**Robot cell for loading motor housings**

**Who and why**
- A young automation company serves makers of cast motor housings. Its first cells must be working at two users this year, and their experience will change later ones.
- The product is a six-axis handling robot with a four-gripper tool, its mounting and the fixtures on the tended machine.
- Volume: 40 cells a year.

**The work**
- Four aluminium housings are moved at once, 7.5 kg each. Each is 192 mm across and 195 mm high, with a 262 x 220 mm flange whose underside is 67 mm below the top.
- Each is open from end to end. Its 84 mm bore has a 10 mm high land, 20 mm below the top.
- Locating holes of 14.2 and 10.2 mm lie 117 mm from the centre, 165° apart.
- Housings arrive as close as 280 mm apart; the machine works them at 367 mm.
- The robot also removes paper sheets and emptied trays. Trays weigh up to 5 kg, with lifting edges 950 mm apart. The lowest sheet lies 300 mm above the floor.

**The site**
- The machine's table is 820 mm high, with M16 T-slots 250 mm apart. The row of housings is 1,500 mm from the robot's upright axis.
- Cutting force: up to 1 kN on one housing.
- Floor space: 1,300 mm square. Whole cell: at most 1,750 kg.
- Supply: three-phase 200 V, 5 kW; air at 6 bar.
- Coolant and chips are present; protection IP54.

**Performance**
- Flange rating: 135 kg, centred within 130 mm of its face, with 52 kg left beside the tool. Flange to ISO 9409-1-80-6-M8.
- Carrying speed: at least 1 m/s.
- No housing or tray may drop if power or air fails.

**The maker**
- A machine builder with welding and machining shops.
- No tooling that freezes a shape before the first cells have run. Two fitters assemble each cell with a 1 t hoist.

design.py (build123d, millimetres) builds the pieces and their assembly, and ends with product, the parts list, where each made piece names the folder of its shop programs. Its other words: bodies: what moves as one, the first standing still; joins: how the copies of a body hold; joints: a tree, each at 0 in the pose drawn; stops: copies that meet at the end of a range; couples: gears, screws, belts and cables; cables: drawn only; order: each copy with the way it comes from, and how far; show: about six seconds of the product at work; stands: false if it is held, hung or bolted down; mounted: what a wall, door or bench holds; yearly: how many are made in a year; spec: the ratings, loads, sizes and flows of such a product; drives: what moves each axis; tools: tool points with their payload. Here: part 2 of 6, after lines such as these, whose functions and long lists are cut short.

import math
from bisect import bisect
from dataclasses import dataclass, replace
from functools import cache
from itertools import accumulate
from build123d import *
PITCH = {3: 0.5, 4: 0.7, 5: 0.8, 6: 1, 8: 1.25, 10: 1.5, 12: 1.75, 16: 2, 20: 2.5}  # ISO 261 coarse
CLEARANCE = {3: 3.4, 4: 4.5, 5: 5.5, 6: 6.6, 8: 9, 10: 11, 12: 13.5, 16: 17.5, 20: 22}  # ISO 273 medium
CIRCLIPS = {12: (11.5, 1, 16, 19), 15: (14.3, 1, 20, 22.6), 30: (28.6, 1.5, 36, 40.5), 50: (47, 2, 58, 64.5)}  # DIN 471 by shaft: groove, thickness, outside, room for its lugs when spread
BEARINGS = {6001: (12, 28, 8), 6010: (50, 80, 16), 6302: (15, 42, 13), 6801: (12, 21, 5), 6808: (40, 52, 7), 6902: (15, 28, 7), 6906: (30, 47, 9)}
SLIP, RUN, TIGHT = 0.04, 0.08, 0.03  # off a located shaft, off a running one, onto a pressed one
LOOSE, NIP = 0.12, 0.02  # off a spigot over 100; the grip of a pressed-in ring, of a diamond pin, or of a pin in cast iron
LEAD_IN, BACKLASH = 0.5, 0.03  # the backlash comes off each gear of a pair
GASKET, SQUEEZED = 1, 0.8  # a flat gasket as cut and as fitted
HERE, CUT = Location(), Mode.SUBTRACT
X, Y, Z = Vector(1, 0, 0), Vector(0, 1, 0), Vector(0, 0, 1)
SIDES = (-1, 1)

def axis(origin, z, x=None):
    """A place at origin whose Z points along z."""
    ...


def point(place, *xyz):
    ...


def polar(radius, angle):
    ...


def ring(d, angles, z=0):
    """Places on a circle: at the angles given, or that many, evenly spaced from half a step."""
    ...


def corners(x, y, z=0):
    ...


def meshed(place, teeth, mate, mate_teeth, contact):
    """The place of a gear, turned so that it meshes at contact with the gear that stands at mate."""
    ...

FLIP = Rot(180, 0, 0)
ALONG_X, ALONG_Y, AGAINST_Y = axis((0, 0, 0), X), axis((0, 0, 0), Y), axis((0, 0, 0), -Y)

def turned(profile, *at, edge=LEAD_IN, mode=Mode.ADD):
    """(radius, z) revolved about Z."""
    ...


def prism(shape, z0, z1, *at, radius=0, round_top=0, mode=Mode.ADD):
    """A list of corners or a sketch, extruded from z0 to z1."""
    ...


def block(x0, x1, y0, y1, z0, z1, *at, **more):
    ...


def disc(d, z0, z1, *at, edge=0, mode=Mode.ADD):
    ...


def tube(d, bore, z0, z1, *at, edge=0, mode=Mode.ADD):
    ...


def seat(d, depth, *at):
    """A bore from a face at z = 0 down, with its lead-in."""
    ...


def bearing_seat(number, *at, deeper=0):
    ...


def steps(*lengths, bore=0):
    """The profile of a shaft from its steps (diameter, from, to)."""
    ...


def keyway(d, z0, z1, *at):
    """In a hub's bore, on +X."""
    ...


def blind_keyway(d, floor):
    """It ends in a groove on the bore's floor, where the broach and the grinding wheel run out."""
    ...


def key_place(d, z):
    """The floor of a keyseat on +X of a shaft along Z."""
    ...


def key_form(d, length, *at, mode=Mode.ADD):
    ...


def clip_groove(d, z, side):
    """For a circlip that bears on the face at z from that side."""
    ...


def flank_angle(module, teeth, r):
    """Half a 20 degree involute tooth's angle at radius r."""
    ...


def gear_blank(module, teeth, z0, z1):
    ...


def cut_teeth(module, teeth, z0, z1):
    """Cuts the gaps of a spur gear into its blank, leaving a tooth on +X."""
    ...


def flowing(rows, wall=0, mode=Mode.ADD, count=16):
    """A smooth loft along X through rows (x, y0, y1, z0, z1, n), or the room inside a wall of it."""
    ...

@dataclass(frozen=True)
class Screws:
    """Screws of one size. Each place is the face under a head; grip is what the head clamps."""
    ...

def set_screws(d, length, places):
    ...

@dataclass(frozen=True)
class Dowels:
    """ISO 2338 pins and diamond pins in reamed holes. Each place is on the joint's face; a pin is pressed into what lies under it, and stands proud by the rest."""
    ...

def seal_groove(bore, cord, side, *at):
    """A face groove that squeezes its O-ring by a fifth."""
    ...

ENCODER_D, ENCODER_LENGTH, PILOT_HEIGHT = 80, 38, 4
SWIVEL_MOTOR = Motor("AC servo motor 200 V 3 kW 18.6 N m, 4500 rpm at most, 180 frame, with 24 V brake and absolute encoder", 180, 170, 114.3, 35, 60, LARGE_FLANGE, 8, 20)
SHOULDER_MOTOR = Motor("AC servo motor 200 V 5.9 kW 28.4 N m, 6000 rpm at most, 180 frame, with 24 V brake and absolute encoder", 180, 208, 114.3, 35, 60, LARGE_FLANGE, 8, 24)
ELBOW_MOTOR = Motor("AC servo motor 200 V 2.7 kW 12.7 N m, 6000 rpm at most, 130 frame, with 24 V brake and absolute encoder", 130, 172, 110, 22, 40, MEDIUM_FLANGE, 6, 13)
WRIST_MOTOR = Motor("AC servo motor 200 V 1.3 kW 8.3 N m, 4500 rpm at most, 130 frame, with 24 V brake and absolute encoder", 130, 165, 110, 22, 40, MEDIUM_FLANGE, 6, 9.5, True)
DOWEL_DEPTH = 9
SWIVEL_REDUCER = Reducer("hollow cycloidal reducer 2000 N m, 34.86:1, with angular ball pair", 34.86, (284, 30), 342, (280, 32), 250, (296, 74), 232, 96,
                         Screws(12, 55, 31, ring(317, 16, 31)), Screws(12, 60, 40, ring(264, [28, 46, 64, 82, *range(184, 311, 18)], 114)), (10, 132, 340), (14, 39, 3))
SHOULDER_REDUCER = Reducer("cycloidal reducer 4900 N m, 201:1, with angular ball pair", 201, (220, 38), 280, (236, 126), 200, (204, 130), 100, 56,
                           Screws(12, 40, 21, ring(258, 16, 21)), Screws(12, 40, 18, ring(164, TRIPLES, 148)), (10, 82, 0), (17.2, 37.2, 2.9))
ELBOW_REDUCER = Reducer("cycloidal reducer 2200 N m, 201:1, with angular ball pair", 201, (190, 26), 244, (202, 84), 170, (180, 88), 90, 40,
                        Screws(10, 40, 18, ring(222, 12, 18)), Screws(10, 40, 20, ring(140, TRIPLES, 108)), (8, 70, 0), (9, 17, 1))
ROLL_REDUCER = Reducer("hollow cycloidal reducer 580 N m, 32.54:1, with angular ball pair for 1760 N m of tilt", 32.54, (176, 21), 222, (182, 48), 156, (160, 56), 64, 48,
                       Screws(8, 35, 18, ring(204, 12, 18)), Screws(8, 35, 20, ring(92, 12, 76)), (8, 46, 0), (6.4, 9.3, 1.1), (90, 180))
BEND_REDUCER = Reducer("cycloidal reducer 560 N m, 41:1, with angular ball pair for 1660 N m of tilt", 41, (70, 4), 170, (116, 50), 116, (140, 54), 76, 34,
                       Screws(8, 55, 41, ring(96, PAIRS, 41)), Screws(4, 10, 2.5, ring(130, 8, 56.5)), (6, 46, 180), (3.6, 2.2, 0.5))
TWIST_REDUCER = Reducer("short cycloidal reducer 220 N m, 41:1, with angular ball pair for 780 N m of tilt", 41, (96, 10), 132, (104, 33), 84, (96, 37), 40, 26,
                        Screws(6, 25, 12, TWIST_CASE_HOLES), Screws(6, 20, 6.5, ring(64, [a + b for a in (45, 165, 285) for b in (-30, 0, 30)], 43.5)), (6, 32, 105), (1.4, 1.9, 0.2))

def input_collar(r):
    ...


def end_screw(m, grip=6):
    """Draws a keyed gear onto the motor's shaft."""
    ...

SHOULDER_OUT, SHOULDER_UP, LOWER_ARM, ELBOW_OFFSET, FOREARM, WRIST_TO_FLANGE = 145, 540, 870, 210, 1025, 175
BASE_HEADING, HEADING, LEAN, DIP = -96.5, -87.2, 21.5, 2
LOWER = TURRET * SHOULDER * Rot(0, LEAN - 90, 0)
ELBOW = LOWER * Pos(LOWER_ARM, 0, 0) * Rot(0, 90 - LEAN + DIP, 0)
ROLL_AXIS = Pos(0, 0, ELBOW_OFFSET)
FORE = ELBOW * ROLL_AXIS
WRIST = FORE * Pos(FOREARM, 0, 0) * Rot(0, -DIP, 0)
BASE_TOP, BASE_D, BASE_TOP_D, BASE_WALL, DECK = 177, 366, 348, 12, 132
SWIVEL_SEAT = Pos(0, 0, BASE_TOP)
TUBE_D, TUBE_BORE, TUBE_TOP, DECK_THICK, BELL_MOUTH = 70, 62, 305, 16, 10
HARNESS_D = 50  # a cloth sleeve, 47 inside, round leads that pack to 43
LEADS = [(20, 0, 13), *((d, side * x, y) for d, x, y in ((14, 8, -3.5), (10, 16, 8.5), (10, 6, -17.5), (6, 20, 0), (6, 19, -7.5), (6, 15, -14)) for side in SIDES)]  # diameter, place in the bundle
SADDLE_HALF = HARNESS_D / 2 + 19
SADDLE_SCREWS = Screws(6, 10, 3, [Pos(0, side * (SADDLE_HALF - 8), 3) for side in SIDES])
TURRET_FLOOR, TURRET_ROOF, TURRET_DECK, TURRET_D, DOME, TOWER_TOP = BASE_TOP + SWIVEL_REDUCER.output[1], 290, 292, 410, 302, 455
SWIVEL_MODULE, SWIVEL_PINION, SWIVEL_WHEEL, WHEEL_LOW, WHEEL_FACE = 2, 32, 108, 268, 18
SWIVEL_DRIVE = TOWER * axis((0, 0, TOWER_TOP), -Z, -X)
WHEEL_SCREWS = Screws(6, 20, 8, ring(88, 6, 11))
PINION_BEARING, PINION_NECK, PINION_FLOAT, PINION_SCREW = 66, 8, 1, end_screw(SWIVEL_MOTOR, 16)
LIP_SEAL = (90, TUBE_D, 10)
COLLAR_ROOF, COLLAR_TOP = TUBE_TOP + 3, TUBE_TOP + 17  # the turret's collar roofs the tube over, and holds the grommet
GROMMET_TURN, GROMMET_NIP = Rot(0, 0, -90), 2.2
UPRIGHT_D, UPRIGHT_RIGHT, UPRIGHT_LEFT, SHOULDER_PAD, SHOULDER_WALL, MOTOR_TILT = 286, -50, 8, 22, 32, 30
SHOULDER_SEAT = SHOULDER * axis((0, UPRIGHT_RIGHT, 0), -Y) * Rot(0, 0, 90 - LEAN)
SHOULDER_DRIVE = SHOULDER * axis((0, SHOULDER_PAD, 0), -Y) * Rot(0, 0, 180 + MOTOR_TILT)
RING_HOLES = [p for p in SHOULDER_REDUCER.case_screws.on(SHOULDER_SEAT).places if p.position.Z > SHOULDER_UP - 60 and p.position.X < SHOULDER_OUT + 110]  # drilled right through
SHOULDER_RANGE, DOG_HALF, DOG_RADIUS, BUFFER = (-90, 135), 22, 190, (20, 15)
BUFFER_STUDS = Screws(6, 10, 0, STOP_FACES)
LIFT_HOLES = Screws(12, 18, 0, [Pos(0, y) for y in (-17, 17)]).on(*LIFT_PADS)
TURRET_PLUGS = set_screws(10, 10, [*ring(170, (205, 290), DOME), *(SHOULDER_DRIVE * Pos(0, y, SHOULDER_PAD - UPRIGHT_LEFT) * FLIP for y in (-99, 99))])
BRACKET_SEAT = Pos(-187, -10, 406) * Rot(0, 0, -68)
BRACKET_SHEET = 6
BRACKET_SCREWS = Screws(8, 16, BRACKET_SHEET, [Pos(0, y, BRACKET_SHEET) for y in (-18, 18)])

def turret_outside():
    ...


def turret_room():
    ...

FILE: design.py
def make_turret():
    with BuildPart() as turret:
        add(turret_outside())
        add(turret_room(), mode=CUT)
        SWIVEL_REDUCER.carry(SWIVEL_SEAT, 12, slot=1.5)
        seat(LIP_SEAL[0], LIP_SEAL[2], Pos(0, 0, TURRET_ROOF) * FLIP)
        disc(TUBE_BORE, COLLAR_ROOF, COLLAR_TOP, mode=CUT)  # the cast funnel above it is its lead-in
        SWIVEL_MOTOR.mount(SWIVEL_DRIVE, PILOT_HEIGHT + 1, 28)
        seat(BEARINGS[6010][1], BEARINGS[6010][2] + PINION_NECK + PINION_FLOAT, SWIVEL_DRIVE * Pos(0, 0, PINION_BEARING - PINION_NECK) * FLIP)  # H7: the outer ring floats in it
        SHOULDER_REDUCER.mount(SHOULDER_SEAT)
        disc(12 - PITCH[12], UPRIGHT_RIGHT - UPRIGHT_LEFT - SHOULDER_REDUCER.case_screws.grip, -SHOULDER_REDUCER.case_screws.length, *RING_HOLES, mode=CUT)
        SHOULDER_MOTOR.mount(SHOULDER_DRIVE, SHOULDER_WALL)
        TURRET_PLUGS.tap(20)
        for screws in (LIFT_HOLES, BUFFER_STUDS, BRACKET_SCREWS.on(BRACKET_SEAT)):
            screws.tap()
    return turret.part


def make_tube_grommet():
    """Grips and seals each lead by itself, and turns with the turret"""
    with BuildPart() as grommet:
        turned(steps((TUBE_BORE + GROMMET_NIP, COLLAR_ROOF, COLLAR_TOP), (TUBE_BORE + 14, COLLAR_TOP, COLLAR_TOP + 4)))
        for d, x, y in LEADS:
            disc(d, COLLAR_ROOF, COLLAR_TOP + 4, GROMMET_TURN * Pos(x, y), mode=CUT)
    return grommet.part


def make_swivel_input():
    r, top = SWIVEL_REDUCER, WHEEL_LOW - BASE_TOP
    with BuildPart() as sleeve:
        turned(steps((r.bore, r.floor + 0.1, r.output[1] + 5), (110 - SLIP, r.output[1] + 5, top + 3), bore=TUBE_D + 4))
        input_collar(r)
        WHEEL_SCREWS.on(Pos(0, 0, top)).tap()
    return sleeve.part


def make_centre_wheel():
    with BuildPart() as wheel:
        gear_blank(SWIVEL_MODULE, SWIVEL_WHEEL, 0, WHEEL_FACE)
        disc(TUBE_D + 4, 0, WHEEL_FACE, mode=CUT)
        seat(110, 3, FLIP)
        seat(104, WHEEL_FACE - 11, Pos(0, 0, WHEEL_FACE))
        WHEEL_SCREWS.clear()
        cut_teeth(SWIVEL_MODULE, SWIVEL_WHEEL, 0, WHEEL_FACE)
    return wheel.part


def make_swivel_pinion():
    m, journal, end = SWIVEL_MOTOR, PINION_BEARING + BEARINGS[6010][2], TOWER_TOP - WHEEL_LOW + 2
    with BuildPart() as pinion:
        turned(steps((48, PILOT_HEIGHT + 2, PINION_BEARING - PINION_NECK), (BEARINGS[6010][0], PINION_BEARING - PINION_NECK, journal), (55, journal, end - WHEEL_FACE)))
        clip_groove(BEARINGS[6010][0], PINION_BEARING, -1)
        gear_blank(SWIVEL_MODULE, SWIVEL_PINION, end - WHEEL_FACE - 4, end)
        seat(m.shaft, m.reach - PILOT_HEIGHT - 2, Pos(0, 0, PILOT_HEIGHT + 2) * FLIP)
        blind_keyway(m.shaft, m.reach)
        PINION_SCREW.clear(end)
        cut_teeth(SWIVEL_MODULE, SWIVEL_PINION, end - WHEEL_FACE - 4, end)
    return pinion.part


def make_buffer():
    with BuildPart() as buffer:
        turned([(0, -10), (3, -10), (3, 0), (BUFFER[0] / 2, 0), (BUFFER[0] / 2, BUFFER[1], 3), (0, BUFFER[1])])
    return buffer.part


# ================================================================ lower arm; Z points to its back
HUB_D, HUB_IN, HUB_OUT, TOP_HUB_D, TOP_HUB_IN, TOP_HUB_OUT = 320, -91, -243, 246, -129, -191
HUB_FACE, ELBOW_FLANGE = UPRIGHT_RIGHT - SHOULDER_REDUCER.output[1], -70
TOP_HUB_FACE = ELBOW_FLANGE - ELBOW_REDUCER.output[1]
HUB_WEB, HUB_WELL, TOP_HUB_WELL = HUB_FACE - 31, 270, 210  # each hub has a well for its reducer
SHANK = [(20, -238, -95, -152, 152, 6), (110, -239, -95, -141, 141, 6), (200, -244, -100, -120, 120, 6), (300, -256, -126, -107, 107, 6),
         (430, -268, -151, -104, 104, 6), (660, -269, -152, -104, 104, 6), (760, -269, -146, -107, 107, 6), (880, -269, -133, -117, 117, 6)]
SHANK_ROOM = [(172, -242, -98, -124, 124, 6), *SHANK[3:6], (742, -269, -147, -106, 106, 6)]
SHANK_WALL, CORE_HOLES, CORE_HOLE_D = 9, (310, 560), 75
COVER_SIZE, COVER_SHEET = (190, 160), 3
COVERS = [axis((255, -263, 0), -Y), axis((568, -273, 0), -Y)]
COVER_SCREWS = Screws(6, 12, COVER_SHEET, corners(166, 110, COVER_SHEET))
ARM_TOOLING = [Pos(x, -130, side * 18) for x in (254, 611) for side in SIDES]  # holes that hold it on the machine
COVER_SADDLE = Pos(-35, 0, COVER_SHEET)  # the harness runs up the outer face
ARM_SADDLE_SCREWS = replace(SADDLE_SCREWS, length=12, grip=SADDLE_SCREWS.grip + COVER_SHEET).on(COVER_SADDLE)
REDUCER_ON_ARM = axis((0, UPRIGHT_RIGHT, 0), -Y), axis((LOWER_ARM, ELBOW_FLANGE, 0), -Y)
ELBOW_RANGE, STOP_RING = (-80, 206), (129, 150)  # to the lower arm; the controller also keeps the forearm within -170 to +251 to the horizontal
RIM_HOLES = Screws(8, 12, 0, [axis((x, HUB_OUT - 1, z), -Y) for x, z in (polar(145, a) for a in (95, -95, -150))])  # bosses for the shipping bracket
BACK_BOSSES = [Pos(216, -215, 136), Pos(700, -238, 122)]  # for user brackets


def hub_well(r, place, d):
    """Takes a reducer's body, and slopes outward to drain. Its floor has a raised land for the output."""
    land, face = r.output[0] / 2 + 1, r.output[1]
    turned([(0, 0), (d / 2 + face / 30, 0), (d / 2, face + 3, 6), (land + 2, face + 3), (land, face), (0, face)], place, edge=0, mode=CUT)


@cache
def lower_arm_outside():
    top = Pos(LOWER_ARM, 0, 0)
    with BuildPart() as arm:
        flowing(SHANK)
        prism([(735, -275), (850, TOP_HUB_OUT + 4), (900, TOP_HUB_OUT + 4), (900, -275)], -130, 130, mode=CUT)  # the facet under the top hub
        turned([(0, HUB_OUT), (HUB_D / 2, HUB_OUT, 12), (HUB_D / 2, HUB_IN, 8), (0, HUB_IN)], ALONG_Y)
        turned([(0, TOP_HUB_OUT), (TOP_HUB_D / 2 - 22, TOP_HUB_OUT), (TOP_HUB_D / 2, TOP_HUB_OUT + 22, 10), (TOP_HUB_D / 2, TOP_HUB_IN, 3), (0, TOP_HUB_IN)], top * ALONG_Y)
        block(-COVER_SIZE[0] / 2, COVER_SIZE[0] / 2, -68, 68, -24, 0, *COVERS, radius=10)
        block(DOG_RADIUS - 22, DOG_RADIUS + 22, -DOG_HALF, DOG_HALF, 28, 112, AGAINST_Y, radius=4)  # meets the turret's buffers
        block(LOWER_ARM - STOP_RING[1], LOWER_ARM - STOP_RING[0], -22, 22, 80, 156, AGAINST_Y, radius=4)  # meets the elbow's stop
        block(728, 782, -124, -92, 172, 216, AGAINST_Y, radius=5)  # pad for a user bracket
        turned([(0, -44), (24, -44), (22, 0, 4), (0, 0)], *BACK_BOSSES)
        turned([(0, -290), (146, -290), (138, HUB_WEB, 12), (0, HUB_WEB)], ALONG_Y, mode=CUT)
        turned([(0, -290), (112, -290), (92, TOP_HUB_OUT + 0.01, 6), (0, TOP_HUB_OUT + 0.01)], top * ALONG_Y, mode=CUT)
        hub_well(SHOULDER_REDUCER, REDUCER_ON_ARM[0], HUB_WELL)
        hub_well(ELBOW_REDUCER, REDUCER_ON_ARM[1], TOP_HUB_WELL)
        disc(26, HUB_OUT - HUB_WEB - 4, 0, *RIM_HOLES.places, edge=2)
    return arm.part


@cache
def lower_arm_room():
    with BuildPart() as room:
        flowing(SHANK_ROOM, SHANK_WALL)
        disc(CORE_HOLE_D, 100, 180, *[Pos(x, 0, 0) * AGAINST_Y for x in CORE_HOLES])
        block(-20, 62, -38, 38, -50, 0, *COVERS, radius=30)
        for r, place in zip((SHOULDER_REDUCER, ELBOW_REDUCER), REDUCER_ON_ARM):
            disc(r.pilot - 6, r.output[1], r.output[1] + PILOT_HEIGHT + 2, place)
    return room.part


def make_lower_arm():
    with BuildPart() as arm:
        add(lower_arm_outside())
        add(lower_arm_room(), mode=CUT)
        SHOULDER_REDUCER.carry(REDUCER_ON_ARM[0], 14)
        ELBOW_REDUCER.carry(REDUCER_ON_ARM[1], 14)
        disc(9, -40, 40, *[p * ALONG_Y for p in ARM_TOOLING], mode=CUT)
        COVER_SCREWS.on(*COVERS).tap()
        ARM_SADDLE_SCREWS.on(*COVERS).tap()
        RIM_HOLES.tap()
    return arm.part


def make_arm_cover():
    with BuildPart() as cover:
        block(-COVER_SIZE[0] / 2, COVER_SIZE[0] / 2, -COVER_SIZE[1] / 2, COVER_SIZE[1] / 2, 0, COVER_SHEET, radius=6)
        COVER_SCREWS.clear()
        ARM_SADDLE_SCREWS.clear()
    return cover.part


def make_saddle():
    inner = HARNESS_D / 2 + 0.5
    with BuildPart() as saddle:
        prism([(-SADDLE_HALF, 0), (SADDLE_HALF, 0), (SADDLE_HALF, 3), (inner + 3, 3), (inner + 3, 2 * inner + 3, inner + 3), (-inner - 3, 2 * inner + 3, inner + 3), (-inner - 3, 3), (-SADDLE_HALF, 3)], -12, 12, ALONG_X)
        prism([(-inner, 0), (inner, 0), (inner, 2 * inner, inner), (-inner, 2 * inner, inner)], -12, 12, ALONG_X, mode=CUT)
        SADDLE_SCREWS.clear()
    return saddle.part


BRACKET_OUT, BRACKET_UP, BRACKET_HALF, BRACKET_HEEL = 36, 100, SADDLE_HALF, 14
BRACKET_SADDLE = axis((BRACKET_OUT, 0, 58), X, Y)


def make_harness_bracket():
    t = BRACKET_SHEET
    with BuildPart() as bracket:
        prism([(-BRACKET_HEEL, 0), (BRACKET_OUT, 0, 2 * t), (BRACKET_OUT, BRACKET_UP), (BRACKET_OUT - t, BRACKET_UP), (BRACKET_OUT - t, t, t), (-BRACKET_HEEL, t)], -BRACKET_HALF, BRACKET_HALF, AGAINST_Y)
        BRACKET_SCREWS.clear()
        SADDLE_SCREWS.on(BRACKET_SADDLE).tap(t)
    return bracket.part


# ================================================================ elbow housing and the wrist's three drives
ELBOW_HUB_D, ELBOW_PAD, ELBOW_WALL, GEARBOX_BACK, GEARBOX_FRONT, ROLL_FACE, ROLL_RING_D, MOTOR_PLATE, POST_TOP = 252, -26, 16.5, 124, 204, 242, 248, 26, 178
ELBOW_SEAT = ELBOW.inverse() * LOWER * REDUCER_ON_ARM[1]
ELBOW_DRIVE = axis((0, ELBOW_PAD, 0), -Y, -X)
GEARBOX = ROLL_AXIS * ALONG_X  # x to the left, y up, z forward
ROLL_SEAT = Pos(0, 0, ROLL_FACE)
GEARBOX_OUTLINE = [(-141, -62), (-70, -115), (-10, -130), (128, -130), (128, 140), (-10, 140), (-62, 118), (-80, 97), (-141, 97)]
GEAR_ROOM = [(-129, -55), (-103, -75), (-42, -75), (-42, -109), (-8, -118), (116, -118), (116, 128), (-8, 128), (-54, 108), (-74, 85), (-129, 85)]
NECK_BACK, NECK_TOP, NECK_FILLET, NECK_RIGHT = GEARBOX_BACK + 2, 74, 5, 66
TIE_TOP, TIE_FILLET, TIE_LEFT = 102, 14, 2 - ELBOW_PAD  # a web as wide as the hub ties the gear room to it
PLATE_NOTCH, NOTCH_LAND = (3 - TIE_LEFT, -87), 12  # the motor plate and its sealing face go round that web
WRIST_MODULE, WRIST_PINION, GEAR_FACE = 1.5, 36, 12
TRAINS = {"roll": (88, 50, 184, 0), "bend": (78, -46, 158, 0), "twist": (66, 165, 128, 90)}  # wheel's teeth, motor's bearing from the axis, wheel's back, plugs' heading
PINION_AXES = {k: Pos(*polar(WRIST_MODULE * (WRIST_PINION + z) / 2, a)) for k, (z, a, _, _) in TRAINS.items()}
WRIST_DRIVES = {k: p * Pos(0, 0, GEARBOX_BACK - MOTOR_PLATE) * Rot(0, 0, TRAINS[k][3]) for k, p in PINION_AXES.items()}
WRIST_ROTORS = {k: meshed(p, WRIST_PINION, HERE, TRAINS[k][0], p.position / 2) for k, p in WRIST_DRIVES.items()}
OUTBOARD = [polar(p.position.length + 43, TRAINS[k][1]) for k, p in PINION_AXES.items()]
MOTOR_PLATE_SCREWS = Screws(8, 20, 6, [axis((x, y, GEARBOX_BACK - 6), -Z) for x, y in [(-14, -112), (-92, -70), (-10, 120), (117, 5), *OUTBOARD]])
PLATE_DOWELS = Dowels(8, 20, 12, [axis((x, y, GEARBOX_BACK), -Z) for x, y in ((117, -45), (-100, 84))])  # a round pin and a diamond pin set the pinions' centres
PLATE_PLUG = set_screws(10, 10, [axis((-22, -68, GEARBOX_BACK - MOTOR_PLATE), -Z)])
TAB_BRACKET, TAB_HOLE = axis((-51, 104, GEARBOX_BACK - MOTOR_PLATE), -Z, Y), Pos(14, 158)
ELBOW_PLUGS = set_screws(10, 10, [*(ELBOW_DRIVE * Pos(*polar(80, a), 2) * FLIP for a in (0, 90)), GEARBOX * axis((40, 140, 160), Y)])
SMALL_BUSH = (26, 21, MOTOR_PLATE)  # hole, bore, length
ROLL_WHEEL_SCREWS = Screws(5, 16, 6, ring(58, 4, 6)).on(Pos(0, 0, TRAINS["roll"][2] + GEAR_FACE) * FLIP)
USER_HOLES = Screws(8, 12, 0, [Pos(side * 57, POST_TOP - 16, ROLL_FACE - 12) for side in SIDES])
ELBOW_TOOLING = ROLL_REDUCER.case_screws.on(ROLL_SEAT).places[::3]  # drilled right through, to hold it on the machine
GUARD = axis((0, GEARBOX_OUTLINE[0][0], 0), -Y)  # the harness guard on the gear room's right wall: x forward, y up
GUARD_SHEET, GUARD_FRONT, GUARD_OUT, GUARD_SPAN = 3, 300, 130, (100, 200)
GUARD_FOOT = [(GUARD_FRONT - 2 * GUARD_SHEET, GUARD_SPAN[1]), (270, GUARD_SPAN[1], 10), (198, 294, 8), (128, 294, 8), (128, 160, 8), (230, GUARD_SPAN[0], 10), (GUARD_FRONT - 2 * GUARD_SHEET, GUARD_SPAN[0])]
GUARD_SCREWS = Screws(5, 12, GUARD_SHEET, [Pos(160, 227) * p for p in corners(40, 104, GUARD_SHEET)])
GUARD_SADDLE = axis((GUARD_FRONT, sum(GUARD_SPAN) / 2, GUARD_OUT - SADDLE_HALF - 4), X, Y)


def elbow_outside():
    with BuildPart() as elbow:
        turned([(0, ELBOW_FLANGE), (ELBOW_HUB_D / 2, ELBOW_FLANGE, 2), (ELBOW_HUB_D / 2, ELBOW_PAD - 2, 8), (0, ELBOW_PAD - 2)], ALONG_Y)
        block(-65, 65, -65, 65, 0, 6, ELBOW_DRIVE, radius=13)
        prism([(70, -98, 8), (104, -70, 30), (140, 18, 50), (200, 62, 40), (222, 130), (NECK_BACK, 130), (NECK_BACK, NECK_TOP, NECK_FILLET), (70, NECK_TOP, 8)], -62, NECK_RIGHT, AGAINST_Y)  # neck
        prism(GEARBOX_OUTLINE, GEARBOX_BACK, GEARBOX_FRONT, GEARBOX, radius=14, round_top=8)
        prism([(70, NECK_TOP - 10), (NECK_BACK, NECK_TOP - 10), (NECK_BACK, 130), (GEARBOX_BACK, 130), (GEARBOX_BACK, TIE_TOP, TIE_FILLET), (70, TIE_TOP)], TIE_LEFT, NECK_RIGHT, AGAINST_Y)  # web
        turned([(0, GEARBOX_FRONT - 20), (ROLL_RING_D / 2, GEARBOX_FRONT - 20), (ROLL_RING_D / 2, ROLL_FACE - 3, 8), (115, ROLL_FACE - 3), (113, ROLL_FACE), (0, ROLL_FACE)], GEARBOX, edge=0)
        block(-18, 18, 90, POST_TOP, GEARBOX_FRONT + 2, ROLL_FACE - 12, *[GEARBOX * Pos(side * 57, 0) for side in SIDES], radius=4)
        arc = [polar(STOP_RING[1], a) for a in (3, 15, 27, 39, 51)] + [polar(STOP_RING[0], a) for a in (52, 39, 27, 15, 2)]
        prism(arc, 56, 100, AGAINST_Y)  # stop
        prism([(-30, -115), (-22, -158, 14), (14, -158, 14), (26, -115)], 34, 58, AGAINST_Y)  # lug for the shipping bracket
        disc(14, 30, 60, AGAINST_Y * Pos(-4, -143), mode=CUT)
        prism([(84, -52), (122, 24), (112, 60), (84, 60)], -70, 20, AGAINST_Y, radius=8, mode=CUT)
    return elbow.part


def elbow_room():
    with BuildPart() as room:
        prism(GEAR_ROOM, GEARBOX_BACK, GEARBOX_FRONT - 10, GEARBOX, radius=10)
        prism([(136, 32), (190, 72), (193, 100), (136, 100)], -50, 54, AGAINST_Y, radius=4)
        block(-50, NOTCH_LAND, -50, NOTCH_LAND, GEARBOX_BACK, GEARBOX_BACK + NOTCH_LAND, GEARBOX * Pos(*PLATE_NOTCH), radius=NOTCH_LAND, mode=CUT)  # a lip carries the sealing face round the web
        for x, y, _ in (p.position for p in MOTOR_PLATE_SCREWS.places + PLATE_DOWELS.places):  # a boss under each screw and dowel, ribbed to the wall
            boss = GEARBOX * Rot(0, 0, math.degrees(math.atan2(y, x))) * Pos(math.hypot(x, y), 0)
            block(-11, 11, -11, 11, GEARBOX_BACK, GEARBOX_FRONT, boss, radius=11, mode=CUT)
            block(0, 70, -4, 4, GEARBOX_BACK, GEARBOX_FRONT, boss, mode=CUT)
        disc(148, GEARBOX_BACK, GEARBOX_FRONT - 2, GEARBOX)
        disc(68, GEARBOX_BACK, GEARBOX_FRONT - 3, *[GEARBOX * p for p in PINION_AXES.values()])
        turned(steps((84, GEARBOX_FRONT - 4, ROLL_FACE - 19), (ROLL_REDUCER.spigot[0] - 6, ROLL_FACE - 19, ROLL_FACE)), GEARBOX, edge=0)
        turned(steps((104, 0, ELBOW_WALL), (184, ELBOW_WALL, ELBOW_PAD - ELBOW_FLANGE)), ELBOW_DRIVE, edge=0)
    return room.part


def make_elbow_housing():
    with BuildPart() as elbow:
        add(elbow_outside())
        add(elbow_room(), mode=CUT)
        ELBOW_REDUCER.mount(ELBOW_SEAT)
        ELBOW_MOTOR.mount(ELBOW_DRIVE, ELBOW_WALL, 17)
        ROLL_REDUCER.mount(GEARBOX * ROLL_SEAT)
        disc(8 - PITCH[8], GEARBOX_FRONT - 12 - ELBOW_TOOLING[0].position.Z, -ROLL_REDUCER.case_screws.length, *[GEARBOX * p for p in ELBOW_TOOLING], mode=CUT)
        MOTOR_PLATE_SCREWS.on(GEARBOX).tap()
        PLATE_DOWELS.on(GEARBOX).under()
        USER_HOLES.on(GEARBOX).tap()
        ELBOW_PLUGS.tap(15)
        GUARD_SCREWS.on(GUARD).tap(GEAR_ROOM[0][0] - GEARBOX_OUTLINE[0][0])
    return elbow.part


def make_harness_guard():
    t, root = GUARD_SHEET, GUARD_FRONT - 3 * GUARD_SHEET
    with BuildPart() as guard:
        prism(GUARD_FOOT, 0, t)
        prism([(root, 0), (GUARD_FRONT, 0, 2 * t), (GUARD_FRONT, GUARD_OUT), (GUARD_FRONT - t, GUARD_OUT), (GUARD_FRONT - t, t, t), (root, t)], -GUARD_SPAN[1], -GUARD_SPAN[0], AGAINST_Y)
        GUARD_SCREWS.clear()
        SADDLE_SCREWS.on(GUARD_SADDLE).tap(t)
    return guard.part


def make_motor_plate():
    """Closes the gear room. Its joint and the forearm's flange are metal to metal with liquid gasket, whose film is left out."""
    back = GEARBOX_BACK - MOTOR_PLATE
    with BuildPart() as plate:
        prism([GEARBOX_OUTLINE[0], (-108, PLATE_NOTCH[1]), (*PLATE_NOTCH, 11), (PLATE_NOTCH[0], GEARBOX_OUTLINE[2][1], 20), *GEARBOX_OUTLINE[3:5], (78, 140, 11), (78, POST_TOP, 6), (-84, POST_TOP, 6), (-84, 97, 11), GEARBOX_OUTLINE[-1]], back, GEARBOX_BACK, radius=14)
        for place in WRIST_DRIVES.values():
            WRIST_MOTOR.mount(place, PILOT_HEIGHT + 1)
        disc(62, back, GEARBOX_BACK, *PINION_AXES.values(), mode=CUT)
        bearing_seat(6801, Pos(0, 0, GEARBOX_BACK), deeper=1)
        disc(17, GEARBOX_BACK - 8, GEARBOX_BACK, mode=CUT)
        MOTOR_PLATE_SCREWS.clear(MOTOR_PLATE)
        PLATE_DOWELS.over()
        BRACKET_SCREWS.on(TAB_BRACKET).tap()
        PLATE_PLUG.tap(MOTOR_PLATE)
        disc(SMALL_BUSH[0], back, GEARBOX_BACK, TAB_HOLE, mode=CUT)  # for the tool's cable
    return plate.part

def make_bush(d, bore, length):
    with BuildPart() as bush:
        turned([(bore / 2, -length, 1), (d / 2, -length), (d / 2, 0), (d / 2 + 3, 0), (d / 2 + 3, 3, 1), (bore / 2, 3, 2)], edge=0)
    return bush.part


def pinion_back(train):
    return TRAINS[train][2] - GEARBOX_BACK + MOTOR_PLATE - 1


def make_wrist_pinion(train):
    m, back = WRIST_MOTOR, pinion_back(train)
    with BuildPart() as pinion:
        disc(36, PILOT_HEIGHT + 2, max(back + 1, m.reach + 6), edge=LEAD_IN)
        gear_blank(WRIST_MODULE, WRIST_PINION, back, back + GEAR_FACE + 2)
        seat(m.shaft, m.reach - PILOT_HEIGHT - 2, Pos(0, 0, PILOT_HEIGHT + 2) * FLIP)
        blind_keyway(m.shaft, m.reach)
        end_screw(m).clear(100)
        cut_teeth(WRIST_MODULE, WRIST_PINION, back, back + GEAR_FACE + 2)
    return pinion.part


def make_roll_wheel():
    teeth, _, back, _ = TRAINS["roll"]
    with BuildPart() as wheel:
        gear_blank(WRIST_MODULE, teeth, back, back + GEAR_FACE)
        seat(44, GEAR_FACE, Pos(0, 0, back + GEAR_FACE))
        ROLL_WHEEL_SCREWS.clear(GEAR_FACE)
        cut_teeth(WRIST_MODULE, teeth, back, back + GEAR_FACE)
    return wheel.part


def keyed_gear(teeth, face, bore, hub=0, length=0):
    with BuildPart() as gear:
        gear_blank(WRIST_MODULE, teeth, 0, face)
        if hub:
            disc(hub, face - 2, length, edge=LEAD_IN)
        seat(bore, max(face, length), Pos(0, 0, max(face, length)))
        keyway(bore, 0, max(face, length))
        cut_teeth(WRIST_MODULE, teeth, 0, face)
    return gear.part


def make_bend_wheel():
    return keyed_gear(TRAINS["bend"][0], GEAR_FACE, 30, 48, BEND_WHEEL_HUB)


def make_twist_wheel():
    return keyed_gear(TRAINS["twist"][0], GEAR_FACE, 12, 26, TWIST_WHEEL_HUB)


def make_roll_input():
    r, face = ROLL_REDUCER, TRAINS["roll"][2] + GEAR_FACE - ROLL_FACE
    with BuildPart() as sleeve:
        turned(steps((44 - SLIP, face - 5, face), (72, face, face + 16), (r.bore, face + 16, r.output[1] - 2), bore=38))
        input_collar(r)
        ROLL_WHEEL_SCREWS.on(ROLL_SEAT.inverse()).tap()
    return sleeve.part


# ================================================================ forearm, rolled over so that its lugs are underneath
ROOT_BACK, ROOT_FRONT, ROOT_D, ROOT_BORE = ROLL_FACE + ROLL_REDUCER.output[1], 408, 140, 108
ROOT_WEB = ROOT_BACK + ROLL_REDUCER.output_screws.grip
ROOT_SCREWS = Screws(8, 30, 15, ring(123, [a + b for a in range(45, 360, 90) for b in (-15, 0, 15)], ROOT_FRONT + 15))
TUBE_ROWS = [(ROOT_FRONT + 10, -68, 68, -68, 68, 2), (480, -59, 59, -59, 59, 2), (560, -49, 49, -50, 50, 2), (700, -45, 45, -47, 47, 2), (880, -41, 41, -44, 44, 2.2), (990, -40, 40, -42, 42, 2.6)]
TUBE_ROOM = [(ROOT_FRONT - 2, -54, 54, -54, 54, 2), (500, -52, 52, -52, 52, 2), *TUBE_ROWS[2:5], (955, -40, 40, -42, 42, 2.2)]
FOREARM_WALL, LUGS, LUG_DROP = 7, (600, 810), 64
TOOL_CABLE_D, CLIPS = 20, [axis((x, 0, -LUG_DROP), -Z) for x in LUGS]
CLIP_SCREWS = Screws(6, 10, 2, [c * Pos(0, 0, 2) for c in CLIPS])
HEAD_HALF, HEAD_FRONT, HEAD_BORE, DRUM_FACE, HEAD_DRUM_D = 44, 42, 65, 66, 149
CENTRE = Pos(FOREARM, 0, 0)
HEAD_PLUGS = set_screws(6, 8, [axis((FOREARM + 20, 0, side * 45), Z * side) for side in SIDES])
BEND_FLOOR, BEND_WELL = 56, BEND_REDUCER.core + 2  # the bend reducer's carrier stands in a well in the drum
BEND_SEAT = axis((0, BEND_FLOOR, 0), Y)  # from the wrist's centre
BEND_DOWEL, BEND_SLOT = Pos(*polar(*BEND_REDUCER.dowel[1:])), 1.5  # the carrier's dowel runs in a radial slot, so much longer each way
WRIST_SEAL = (47, BEARINGS[6808][0], 4)  # outside the support bearing, it closes the head's grease room round the cartridge
SUPPORT_SEAT = (32, HEAD_HALF - WRIST_SEAL[2] - 0.5)  # mouth and floor of the 6808's seat, which is bored in one set-up with the seal's and the bend reducer's
SUPPORT_BEARING = SUPPORT_SEAT[1] - BEARINGS[6808][2]
LARGE_MITRE, SMALL_MITRE = (2, 30, 30, 31, 48, 40), (1.5, 22, 12, 11, 26, 24)  # module, teeth, bore, front and back from the apex, hub
LARGE_SHIM, SMALL_SHIM = (35, 30.1, 1), (18, 12.1, 1)  # packs behind one gear of each mitre pair, chosen for 0.05 of backlash
BEND_WHEEL_HUB, TWIST_WHEEL_HUB = 22, 21
GEAR_KEY = 14  # the length of every key in the twist train: 50 MPa on its flank at the rated torque, 105 at the peak
BEND_SHAFT_BACK, BEND_SHAFT_FRONT = TRAINS["bend"][2] - 4, FOREARM - SMALL_MITRE[4] - 1.1
# The front bearing locates the bend shaft: it is pressed onto the shaft, slides into the head and is kept there by a screw. The shaft floats in the rear one.
FRONT_BEARING, REAR_BEARING = FOREARM - LARGE_MITRE[4] - LARGE_SHIM[2] - BEARINGS[6906][2], ROOT_WEB - BEARINGS[6906][2]
FRONT_SEAT = FRONT_BEARING + BEARINGS[6906][2]
KEEPER_SCREW = Screws(6, 16, 2, [axis((FRONT_SEAT + 3, -37, 0), -Y), axis((FOREARM, 3 - SUPPORT_BEARING, -39), -Z)])  # before the outer rings of front and support bearing
NEEDLE, THRUST = (20, 14, 12), (26, 14.2, 1)
# A wave spring draws the twist shaft back onto its front thrust washer, and takes up 1 either way in the two shafts' lengths
WAVE_SPRING, WAVE_SPRING_FREE = (20, 14.4, BEND_SHAFT_BACK - THRUST[2] - TRAINS["twist"][2] - TWIST_WHEEL_HUB), 7
BEND_KEYS = TRAINS["bend"][2] + BEND_WHEEL_HUB / 2, FOREARM - sum(LARGE_MITRE[3:5]) / 2
TWIST_KEYS = TRAINS["twist"][2] + TWIST_WHEEL_HUB / 2, FOREARM - sum(SMALL_MITRE[3:5]) / 2


def make_forearm_root():
    with BuildPart() as root:
        turned([(20, ROOT_BACK), (80, ROOT_BACK), (80, ROOT_BACK + 18), (ROOT_D / 2, ROOT_BACK + 36), (ROOT_D / 2, ROOT_FRONT), (ROOT_BORE / 2, ROOT_FRONT), (ROOT_BORE / 2, ROOT_WEB), (20, ROOT_WEB)])
        ROLL_REDUCER.carry(ROLL_SEAT, 0)
        bearing_seat(6906, Pos(0, 0, ROOT_WEB))
        ROOT_SCREWS.tap()
    return root.part


@cache
def forearm_outside():
    with BuildPart() as fore:
        flowing(TUBE_ROWS)
        turned([(0, ROOT_FRONT - 4), ((ROOT_BORE - LOOSE) / 2, ROOT_FRONT - 4), ((ROOT_BORE - LOOSE) / 2, ROOT_FRONT), (ROOT_D / 2, ROOT_FRONT, 0), (ROOT_D / 2, ROOT_FRONT + 14, 3), (0, ROOT_FRONT + 14)], ALONG_X)
        prism([(-44, 30), (-13, 0, 4), (13, 0, 4), (44, 30)], -11, 11, *[Pos(x, 0, -LUG_DROP) * AGAINST_Y for x in LUGS])
        prism([(-66, -43, 10), (HEAD_FRONT, -46, 8), (HEAD_FRONT, 46, 8), (-66, 43, 10)], -42, HEAD_HALF, CENTRE * AGAINST_Y, round_top=3)
        turned([(0, 26), (40, 26), (HEAD_DRUM_D / 2, 44, 10), (HEAD_DRUM_D / 2, DRUM_FACE, 2), (0, DRUM_FACE)], CENTRE * ALONG_Y)
        disc(HEAD_BORE + 17, FOREARM + HEAD_FRONT, FOREARM + 80, ALONG_X, mode=CUT)
        scallop = [(52, -26, 6), (90, -36), (90, 36), (52, 26, 6)]
        prism(scallop, ROOT_FRONT + 16, 540, *[ALONG_X * Rot(0, 0, a) for a in range(45, 360, 90)], mode=CUT)
    return fore.part


@cache
def forearm_room():
    with BuildPart() as room:
        flowing([(ROOT_FRONT - 4, *TUBE_ROOM[0][1:]), *TUBE_ROOM[1:]], FOREARM_WALL + 1)
        turned(steps((40, 940, FRONT_SEAT - 3.5), (51, FRONT_SEAT + 2, FRONT_SEAT + 12), (HEAD_BORE + 1, FRONT_SEAT + 12, FOREARM + HEAD_FRONT - 10),
                     (HEAD_BORE - 5, FOREARM + HEAD_FRONT - 10, FOREARM + HEAD_FRONT)), ALONG_X, edge=0)
        turned(steps((WRIST_SEAL[0] - 4, -HEAD_HALF, -SUPPORT_SEAT[0]), (HEAD_BORE - 7, -SUPPORT_SEAT[0], BEND_FLOOR + 2), (90, BEND_FLOOR + 2, DRUM_FACE)), CENTRE * ALONG_Y, edge=0)
    return room.part


def make_forearm():
    half = BEND_REDUCER.dowel[0] / 2
    with BuildPart() as fore:
        add(forearm_outside())
        add(forearm_room(), mode=CUT)
        seat(HEAD_BORE, 10, axis((FOREARM + HEAD_FRONT, 0, 0), X))
        disc(BEARINGS[6906][1], FRONT_BEARING, FRONT_SEAT + 1, ALONG_X, mode=CUT)  # H7; the cast funnel in front of it is its lead-in
        KEEPER_SCREW.clear(8)
        KEEPER_SCREW.tap(11)
        disc(HEAD_BORE - 1, 0, DRUM_FACE, CENTRE * ALONG_Y, mode=CUT)
        disc(BEND_WELL, BEND_FLOOR, DRUM_FACE, CENTRE * ALONG_Y, mode=CUT)
        BEND_REDUCER.mount(CENTRE * BEND_SEAT)
        block(-half - BEND_SLOT, half + BEND_SLOT, -half, half, -DOWEL_DEPTH, 0, CENTRE * BEND_SEAT * BEND_DOWEL, radius=half, mode=CUT)
        seat(BEARINGS[6808][1] - NIP, SUPPORT_SEAT[1] - SUPPORT_SEAT[0], CENTRE * axis((0, -SUPPORT_SEAT[0], 0), Y))
        seat(WRIST_SEAL[0], HEAD_HALF - SUPPORT_SEAT[1], CENTRE * axis((0, -HEAD_HALF, 0), -Y))
        ROOT_SCREWS.on(ALONG_X).clear(12)
        CLIP_SCREWS.tap()
        disc(HEAD_PLUGS.d, -14, 1, *HEAD_PLUGS.places, mode=CUT)
    return fore.part


CLIP_EYE = Pos(0, TOOL_CABLE_D / 2 + 10, TOOL_CABLE_D / 2 + 3)
GUIDE_EYE = Pos(0, -TOOL_CABLE_D / 2 - 14, TOOL_CABLE_D / 2 + 8)


def make_cable_clip():
    with BuildPart() as clip:
        block(-8, 8, -8, CLIP_EYE.position.Y, 0, 2)
        tube(TOOL_CABLE_D + 5, TOOL_CABLE_D, -8, 8, CLIP_EYE * ALONG_X)
        disc(CLEARANCE[6], 0, 2, mode=CUT)
    return clip.part


def make_cable_guide():
    """The tool's cable slides through its eye"""
    bore = TOOL_CABLE_D / 2 + 1
    with BuildPart() as guide:
        block(-8, 8, GUIDE_EYE.position.Y, 8, 0, CLIP_SCREWS.grip)
        turned([(bore + 4, -10), (bore + 6, -10), (bore + 6, 10), (bore + 4, 10), (bore, 4, 8), (bore, -4, 8)], GUIDE_EYE * ALONG_X, edge=0)
        disc(CLEARANCE[6], 0, CLIP_SCREWS.grip, mode=CUT)
    return guide.part


def make_head_cap():
    with BuildPart() as cap:
        disc(HEAD_BORE, -8, 0, edge=1)
        disc(HEAD_BORE - 6, -8, -2.5, mode=CUT)
    return cap.part


def make_bend_shaft():
    wheel = TRAINS["bend"][2]
    with BuildPart() as shaft:
        turned(steps((30 - NIP, BEND_SHAFT_BACK, ROOT_WEB + 2), (32, ROOT_WEB + 2, FRONT_BEARING), (30, FRONT_BEARING, FRONT_SEAT), (30 - SLIP, FRONT_SEAT, BEND_SHAFT_FRONT), bore=18))
        seat(NEEDLE[0] - NIP, NEEDLE[2], Pos(0, 0, BEND_SHAFT_BACK) * FLIP, Pos(0, 0, BEND_SHAFT_FRONT))
        for z, side in ((wheel, -1), (wheel + BEND_WHEEL_HUB, 1), (FOREARM - LARGE_MITRE[3], 1)):
            clip_groove(30, z, side)
        key_form(30, 16, *[key_place(30, z) for z in BEND_KEYS], mode=CUT)
    return shaft.part


def make_twist_shaft():
    wheel, mitre = TRAINS["twist"][2], FOREARM - SMALL_MITRE[4]
    with BuildPart() as shaft:
        turned(steps((12 - SLIP, GEARBOX_BACK - 7, wheel + TWIST_WHEEL_HUB), (NEEDLE[1], wheel + TWIST_WHEEL_HUB, mitre), (12 - SLIP, mitre, FOREARM - SMALL_MITRE[3] + 3)))
        clip_groove(12, wheel, -1)
        clip_groove(12, FOREARM - SMALL_MITRE[3], 1)
        key_form(12, GEAR_KEY, *[key_place(12, z) for z in TWIST_KEYS], mode=CUT)
    return shaft.part


@cache
def make_mitre_gear(module, teeth, bore, front, back, hub):
    """A stock straight mitre gear, its apex at the origin and its hub toward +Z."""
    heel, lean, tooth = module * teeth / 2, math.sqrt(0.5), []
    for h in (-1.25 * module, -0.5 * module, 0.25 * module, module):
        tooth.append(((heel + h * lean) / (heel - h * lean), flank_angle(module, teeth / lean, heel / lean + h) / lean - 0.04 / heel))
    rim = [polar(r, math.degrees(a) + 360 * k / teeth) for k in range(teeth) for r, a in [*((r, -a) for r, a in tooth), *tooth[::-1]]]
    toe, tip = 0.76 * heel, 1.05 * module * lean
    with BuildPart() as gear:
        for z in (min(toe - tip, front - 1), heel + 4):
            with BuildSketch(Plane.XY.offset(z)):
                Polygon(*[(x * z, y * z) for x, y in rim], align=None)
        loft(ruled=True)
        turned([(0, front), (2 * toe - front, front), (toe + 2 * tip, toe - 2 * tip), (heel + 2 * tip, heel - 2 * tip), (heel - 3, heel + 3), (0, heel + 3)], edge=0, mode=Mode.INTERSECT)
        disc(hub, heel + 2, back, edge=LEAD_IN)
        turned(steps((CIRCLIPS[bore][3] + 0.5, 0, front), (bore, front, back)), edge=0, mode=CUT)
        keyway(bore, 0, back)
    return gear.part


def make_stub_input(r, mitre, apex, key):
    """A wrist reducer's input shaft, with the seat of a mitre gear whose apex lies that far behind the mounting face."""
    _, _, bore, front, back, _ = mitre
    with BuildPart() as shaft:
        turned(steps((bore - SLIP, front - CIRCLIPS[bore][1] - 2.5 - apex, back - apex), (r.bore, back - apex, r.output[1] - 5)))
        input_collar(r)
        clip_groove(bore, front - apex, -1)
        key_form(bore, key, key_place(bore, (front + back) / 2 - apex))
    return shaft.part


# ================================================================ wrist, from its centre; the flange faces -Z
SPURS, SPUR_FACE, SPUR_FRONT, SPUR_HUB = (31, 30, 29), 10, 74, (24, 15)  # teeth on the cross shaft, the idler and the lower shaft
SPUR_KEY = SPUR_FRONT - SPUR_HUB[1] / 2
IDLER_DROP = WRIST_MODULE * (SPURS[0] + SPURS[1]) / 2
LOWER_DROP = IDLER_DROP + WRIST_MODULE * (SPURS[1] + SPURS[2]) / 2
CHEEK_IN, CHEEK_FLOOR, CHEEK_OUT, GEAR_COVER, TWIST_FACE = 45.5, 54, 77, 7, 125
CHEEK_OUTLINE = [(-44, 0.5 - TWIST_FACE, 12), (44, 0.5 - TWIST_FACE, 12), (44, 44, 30), (-44, 44, 30)]
YOKE_RING_D, YOKE_RING_BORE, YOKE_RING_IN, YOKE_RING_OUT, CAP_OUT = 172, BEND_REDUCER.output[0], 69, 100, 122
CARTRIDGES, IDLER = [AGAINST_Y, Pos(0, 0, -LOWER_DROP) * AGAINST_Y], Pos(0, 0, -IDLER_DROP) * AGAINST_Y
# Both gears of a cross shaft bear through shims on its bearings' inner rings, so the cartridge's two shoulders locate it both ways
SLEEVE_FRONT, SPUR_SHIM = SMALL_MITRE[4] + SMALL_SHIM[2], SPUR_FRONT - SPUR_HUB[1] - SMALL_SHIM[2]
CARTRIDGE_D, CARTRIDGE_BEARINGS = 40, (SLEEVE_FRONT, SPUR_SHIM - BEARINGS[6902][2])
CARTRIDGE_SCREWS = Screws(4, 12, 4, ring(48, 4, CHEEK_FLOOR + 4))
COVER_SEAT, GEAR_CASE = CHEEK_OUT + SQUEEZED, (-30, 30, -LOWER_DROP - 30, 30)
COVER_PLUGS = set_screws(6, 6, [Pos(0, z, COVER_SEAT + GEAR_COVER) for z in (18, -LOWER_DROP - 18)])
WRIST_PLUGS = Screws(6, 8, 0, [axis((side * 50, 0, -102), X * side) for side in SIDES])  # inlet and outlet of the lower mitre pair's and the twist reducer's room
GEAR_COVER_SCREWS = Screws(4, 10, 2.5 + SQUEEZED, [Pos(side * x, z, COVER_SEAT + 2.5) for side in SIDES for x, z in ((26, 26), (37, -22), (37, -68), (34, -114))])
COVER_DOWELS = Dowels(4, 12, 7.2, [Pos(side * 37, -45, CHEEK_OUT) for side in SIDES])  # the cover carries the idler pin's outer end
IDLER_PIN, IDLER_TIP, IDLER_HUB, IDLER_CLIP = 10, 4.5, (38, 3), (29.4, 23, 1.2)  # the hub takes a bore circlip 28 x 1.2: groove, inside, thickness
YOKE_SCREWS = Screws(6, 20, 6, ring(154, 16, YOKE_RING_OUT - BEND_FLOOR + 6))  # through the pin ring's flange
CAP_SEAL, BEND_RACE = (114, 2), (BEND_REDUCER.core + 8, 20, 40)  # race: diameter, from, to
YOKE_TOOLING = [p for p in YOKE_SCREWS.on(BEND_SEAT).places[::2] if p.position.Z > -50]  # drilled right through
TWIST_SEAT = Pos(0, 0, -TWIST_FACE) * FLIP
FLANGE_D, FLANGE_PILOT, FLANGE_THICK = 100, 50, WRIST_TO_FLANGE - TWIST_FACE - TWIST_REDUCER.output[1]
FLANGE_SCREWS = Screws(8, 25, 13, ring(80, range(0, 360, 60), 13))  # ISO 9409-1-80-6-M8
FLANGE_DOWEL = Dowels(8, 16, 8, ring(80, [-30]))  # its 8 H7 pin hole, midway between two threads
TWIST_OUTPUT = Pos(0, 0, TWIST_FACE - WRIST_TO_FLANGE)  # the reducer's mounting face, from the flange's face

BEND_PINION = FORE * CENTRE * axis((0, 0, 0), -X)  # both shafts have their keyways on +Y
BEND_GEAR = meshed(FORE * CENTRE * ALONG_Y, LARGE_MITRE[1], BEND_PINION, LARGE_MITRE[1], point(FORE * CENTRE, -30, 30, 0))
CROSS_SHAFT = meshed(WRIST * CARTRIDGES[0], SMALL_MITRE[1], BEND_PINION, SMALL_MITRE[1], point(FORE * CENTRE, -16, -16, 0))
IDLER_GEAR = meshed(WRIST * IDLER, SPURS[1], CROSS_SHAFT, SPURS[0], point(WRIST, 0, 0, -IDLER_DROP / 2))
LOWER_SHAFT = meshed(WRIST * CARTRIDGES[1], SPURS[2], IDLER_GEAR, SPURS[1], point(WRIST, 0, 0, -(IDLER_DROP + LOWER_DROP) / 2))
TWIST_GEAR = meshed(WRIST * Pos(0, 0, -LOWER_DROP) * FLIP, SMALL_MITRE[1], LOWER_SHAFT, SMALL_MITRE[1], point(WRIST, 0, -16, -LOWER_DROP - 16))


def wrist_outside():
    with BuildPart() as wrist:
        prism(CHEEK_OUTLINE, CHEEK_IN, CHEEK_OUT, AGAINST_Y)
        turned([(0, YOKE_RING_IN), (YOKE_RING_D / 2, YOKE_RING_IN, 4), (YOKE_RING_D / 2, YOKE_RING_OUT, 2), (0, YOKE_RING_OUT)], ALONG_Y)
        turned([(0, -TWIST_FACE), (67, -TWIST_FACE, 1), (67, -107, 6), (34, -84, 14), (0, -84)])
        turned([(0, -34), (27, -34, 12), (27, CHEEK_IN + 2), (0, CHEEK_IN + 2)], CARTRIDGES[1])
        with BuildPart(mode=Mode.PRIVATE) as web:  # sweeps from the twist housing up to the ring
            prism([(20, -122), (80, -122, 16), (98, -84, 20), (98, -50), (71, -50), (71, -81, 6), (20, -81)], -70, 70, ALONG_X)
            prism([(-39, -123), (39, -123), (55, -48), (-55, -48)], -100, 0, AGAINST_Y, mode=Mode.INTERSECT)
        add(web.part)
        block(-7, 7, -6, 6, 0, 20, *WRIST_PLUGS.places, radius=5, mode=CUT)
    return wrist.part


def wrist_room():
    with BuildPart() as room:
        disc(YOKE_RING_BORE - 5, YOKE_RING_IN, YOKE_RING_OUT, ALONG_Y)
        turned(steps((42, -TWIST_FACE, -LOWER_DROP - 2)), edge=0)
        block(-26, 26, -LOWER_DROP - 26, 26, CHEEK_FLOOR + 3, CHEEK_OUT, AGAINST_Y, radius=26)
    return room.part


def make_wrist_body():
    with BuildPart() as wrist:
        add(wrist_outside())
        add(wrist_room(), mode=CUT)
        seat(YOKE_RING_BORE, YOKE_RING_OUT - YOKE_RING_IN, axis((0, YOKE_RING_OUT, 0), Y))
        block(*GEAR_CASE, CHEEK_FLOOR, CHEEK_OUT, AGAINST_Y, radius=30, mode=CUT)
        for place, depth in zip(CARTRIDGES, (CHEEK_FLOOR - CHEEK_IN, CHEEK_FLOOR - 5)):
            seat(CARTRIDGE_D, depth, place * Pos(0, 0, CHEEK_FLOOR))
        seat(IDLER_PIN, CHEEK_FLOOR - CHEEK_IN, IDLER * Pos(0, 0, CHEEK_FLOOR))
        COVER_DOWELS.on(AGAINST_Y).under()
        TWIST_REDUCER.mount(TWIST_SEAT)
        CARTRIDGE_SCREWS.on(CARTRIDGES[0]).tap(CHEEK_FLOOR - CHEEK_IN)
        for screws in (CARTRIDGE_SCREWS.on(CARTRIDGES[1]), GEAR_COVER_SCREWS.on(AGAINST_Y), YOKE_SCREWS.on(BEND_SEAT)):
            screws.tap()
        disc(5, YOKE_RING_IN - YOKE_RING_OUT - YOKE_SCREWS.grip, -10, *YOKE_TOOLING, mode=CUT)
        WRIST_PLUGS.port(32)
    return wrist.part


def make_bend_carrier():
    r, (race, low, high) = BEND_REDUCER, BEND_RACE
    with BuildPart() as carrier:
        turned(steps((r.spigot[0] - SLIP, -r.spigot[1], 0), (r.core - RUN, 0, low + 0.1), (race - 1, low + 0.1, high - 0.1), (r.core - RUN, high - 0.1, r.nose[1]), bore=r.bore + RUN))
        disc(r.bore + 9, r.floor, r.floor + 3.2, mode=CUT)
        disc(r.dowel[0] - SLIP, -7, 2, BEND_DOWEL, edge=LEAD_IN)
        r.case_screws.clear(r.nose[1])
        seal_groove(*r.seal, 1)
    return carrier.part


def make_bend_output():
    """The pin ring. The carrier's screws are driven through holes in its end wall, which the cap closes"""
    r, (_, low, high) = BEND_REDUCER, BEND_RACE
    (body, face), back, flange = r.output, DRUM_FACE + 1 - BEND_FLOOR, YOKE_RING_OUT - BEND_FLOOR
    with BuildPart() as output:
        turned(steps((body - LOOSE, back, face), (r.pilot - SLIP, face, face + PILOT_HEIGHT)))
        turned([(0, flange), (r.flange / 2, flange), (r.flange / 2, face, -3), (0, face)])
        turned(steps((r.core, back, low), BEND_RACE, (r.core, high, r.nose[1] + 0.2)), edge=0, mode=CUT)
        r.case_screws.on(Rot(0, 0, DIP)).clear(face)
        YOKE_SCREWS.clear(face)
        r.output_screws.tap()
        seal_groove(*CAP_SEAL, -1, Pos(0, 0, face))
    return output.part


def make_wrist_cap():
    r = BEND_REDUCER
    face, rim = BEND_FLOOR + r.output[1], YOKE_RING_BORE / 2 + 1
    with BuildPart() as cap:
        turned([(0, face), (rim, face), (rim, YOKE_RING_OUT + 14), (56, YOKE_RING_OUT + 16), (52, CAP_OUT), (0, CAP_OUT)])
        seat(r.pilot, PILOT_HEIGHT + 1, Pos(0, 0, face) * FLIP)
        r.output_screws.on(Pos(0, 0, BEND_FLOOR)).clear(10)
    return cap.part


def make_cartridge():
    with BuildPart() as sleeve:
        turned(steps((CARTRIDGE_D - SLIP / 2, SLEEVE_FRONT, CHEEK_FLOOR), (57, CHEEK_FLOOR, CHEEK_FLOOR + 4), bore=24))
        bearing_seat(6902, Pos(0, 0, SLEEVE_FRONT) * FLIP, Pos(0, 0, CHEEK_FLOOR + 4))
        CARTRIDGE_SCREWS.clear()
    return sleeve.part


def make_cross_shaft():
    _, _, _, front, back, _ = SMALL_MITRE
    collar = CARTRIDGE_BEARINGS[0] + BEARINGS[6902][2], CARTRIDGE_BEARINGS[1]
    mitre, spur = SLEEVE_FRONT + LEAD_IN, SPUR_SHIM - LEAD_IN  # the journals end inside their rings
    with BuildPart() as shaft:
        turned(steps((12 - SLIP, front - 3, mitre), (15, mitre, collar[0]), (18, *collar), (15, collar[1], spur), (12 - SLIP, spur, SPUR_FRONT + 3)))
        clip_groove(12, front, -1)
        clip_groove(12, SPUR_FRONT, 1)
        key_form(12, GEAR_KEY, key_place(12, (front + back) / 2), key_place(12, SPUR_KEY), mode=CUT)
    return shaft.part


def make_upper_spur():
    return keyed_gear(SPURS[0], SPUR_FACE, 12, *SPUR_HUB)


def make_lower_spur():
    return keyed_gear(SPURS[2], SPUR_FACE, 12, *SPUR_HUB)


def make_idler_pin():
    bearing = SPUR_FRONT - BEARINGS[6001][2]
    with BuildPart() as pin:
        turned(steps((IDLER_PIN + TIGHT, CHEEK_IN + 0.5, CHEEK_FLOOR), (16, CHEEK_FLOOR, bearing), (12, bearing, CHEEK_OUT), (IDLER_PIN - NIP, CHEEK_OUT, COVER_SEAT + IDLER_TIP)))
        clip_groove(12, SPUR_FRONT, 1)
    return pin.part


def make_idler_gear():
    (hub, proud), (groove, _, clip) = IDLER_HUB, IDLER_CLIP
    with BuildPart() as gear:
        gear_blank(WRIST_MODULE, SPURS[1], 0, SPUR_FACE)
        disc(hub, SPUR_FACE - 2, SPUR_FACE + proud, edge=LEAD_IN)
        disc(24, 0, SPUR_FACE, mode=CUT)
        bearing_seat(6001, Pos(0, 0, SPUR_FACE + proud), deeper=proud)
        disc(groove, SPUR_FACE, SPUR_FACE + clip + 0.1, mode=CUT)
        cut_teeth(WRIST_MODULE, SPURS[1], 0, SPUR_FACE)
    return gear.part
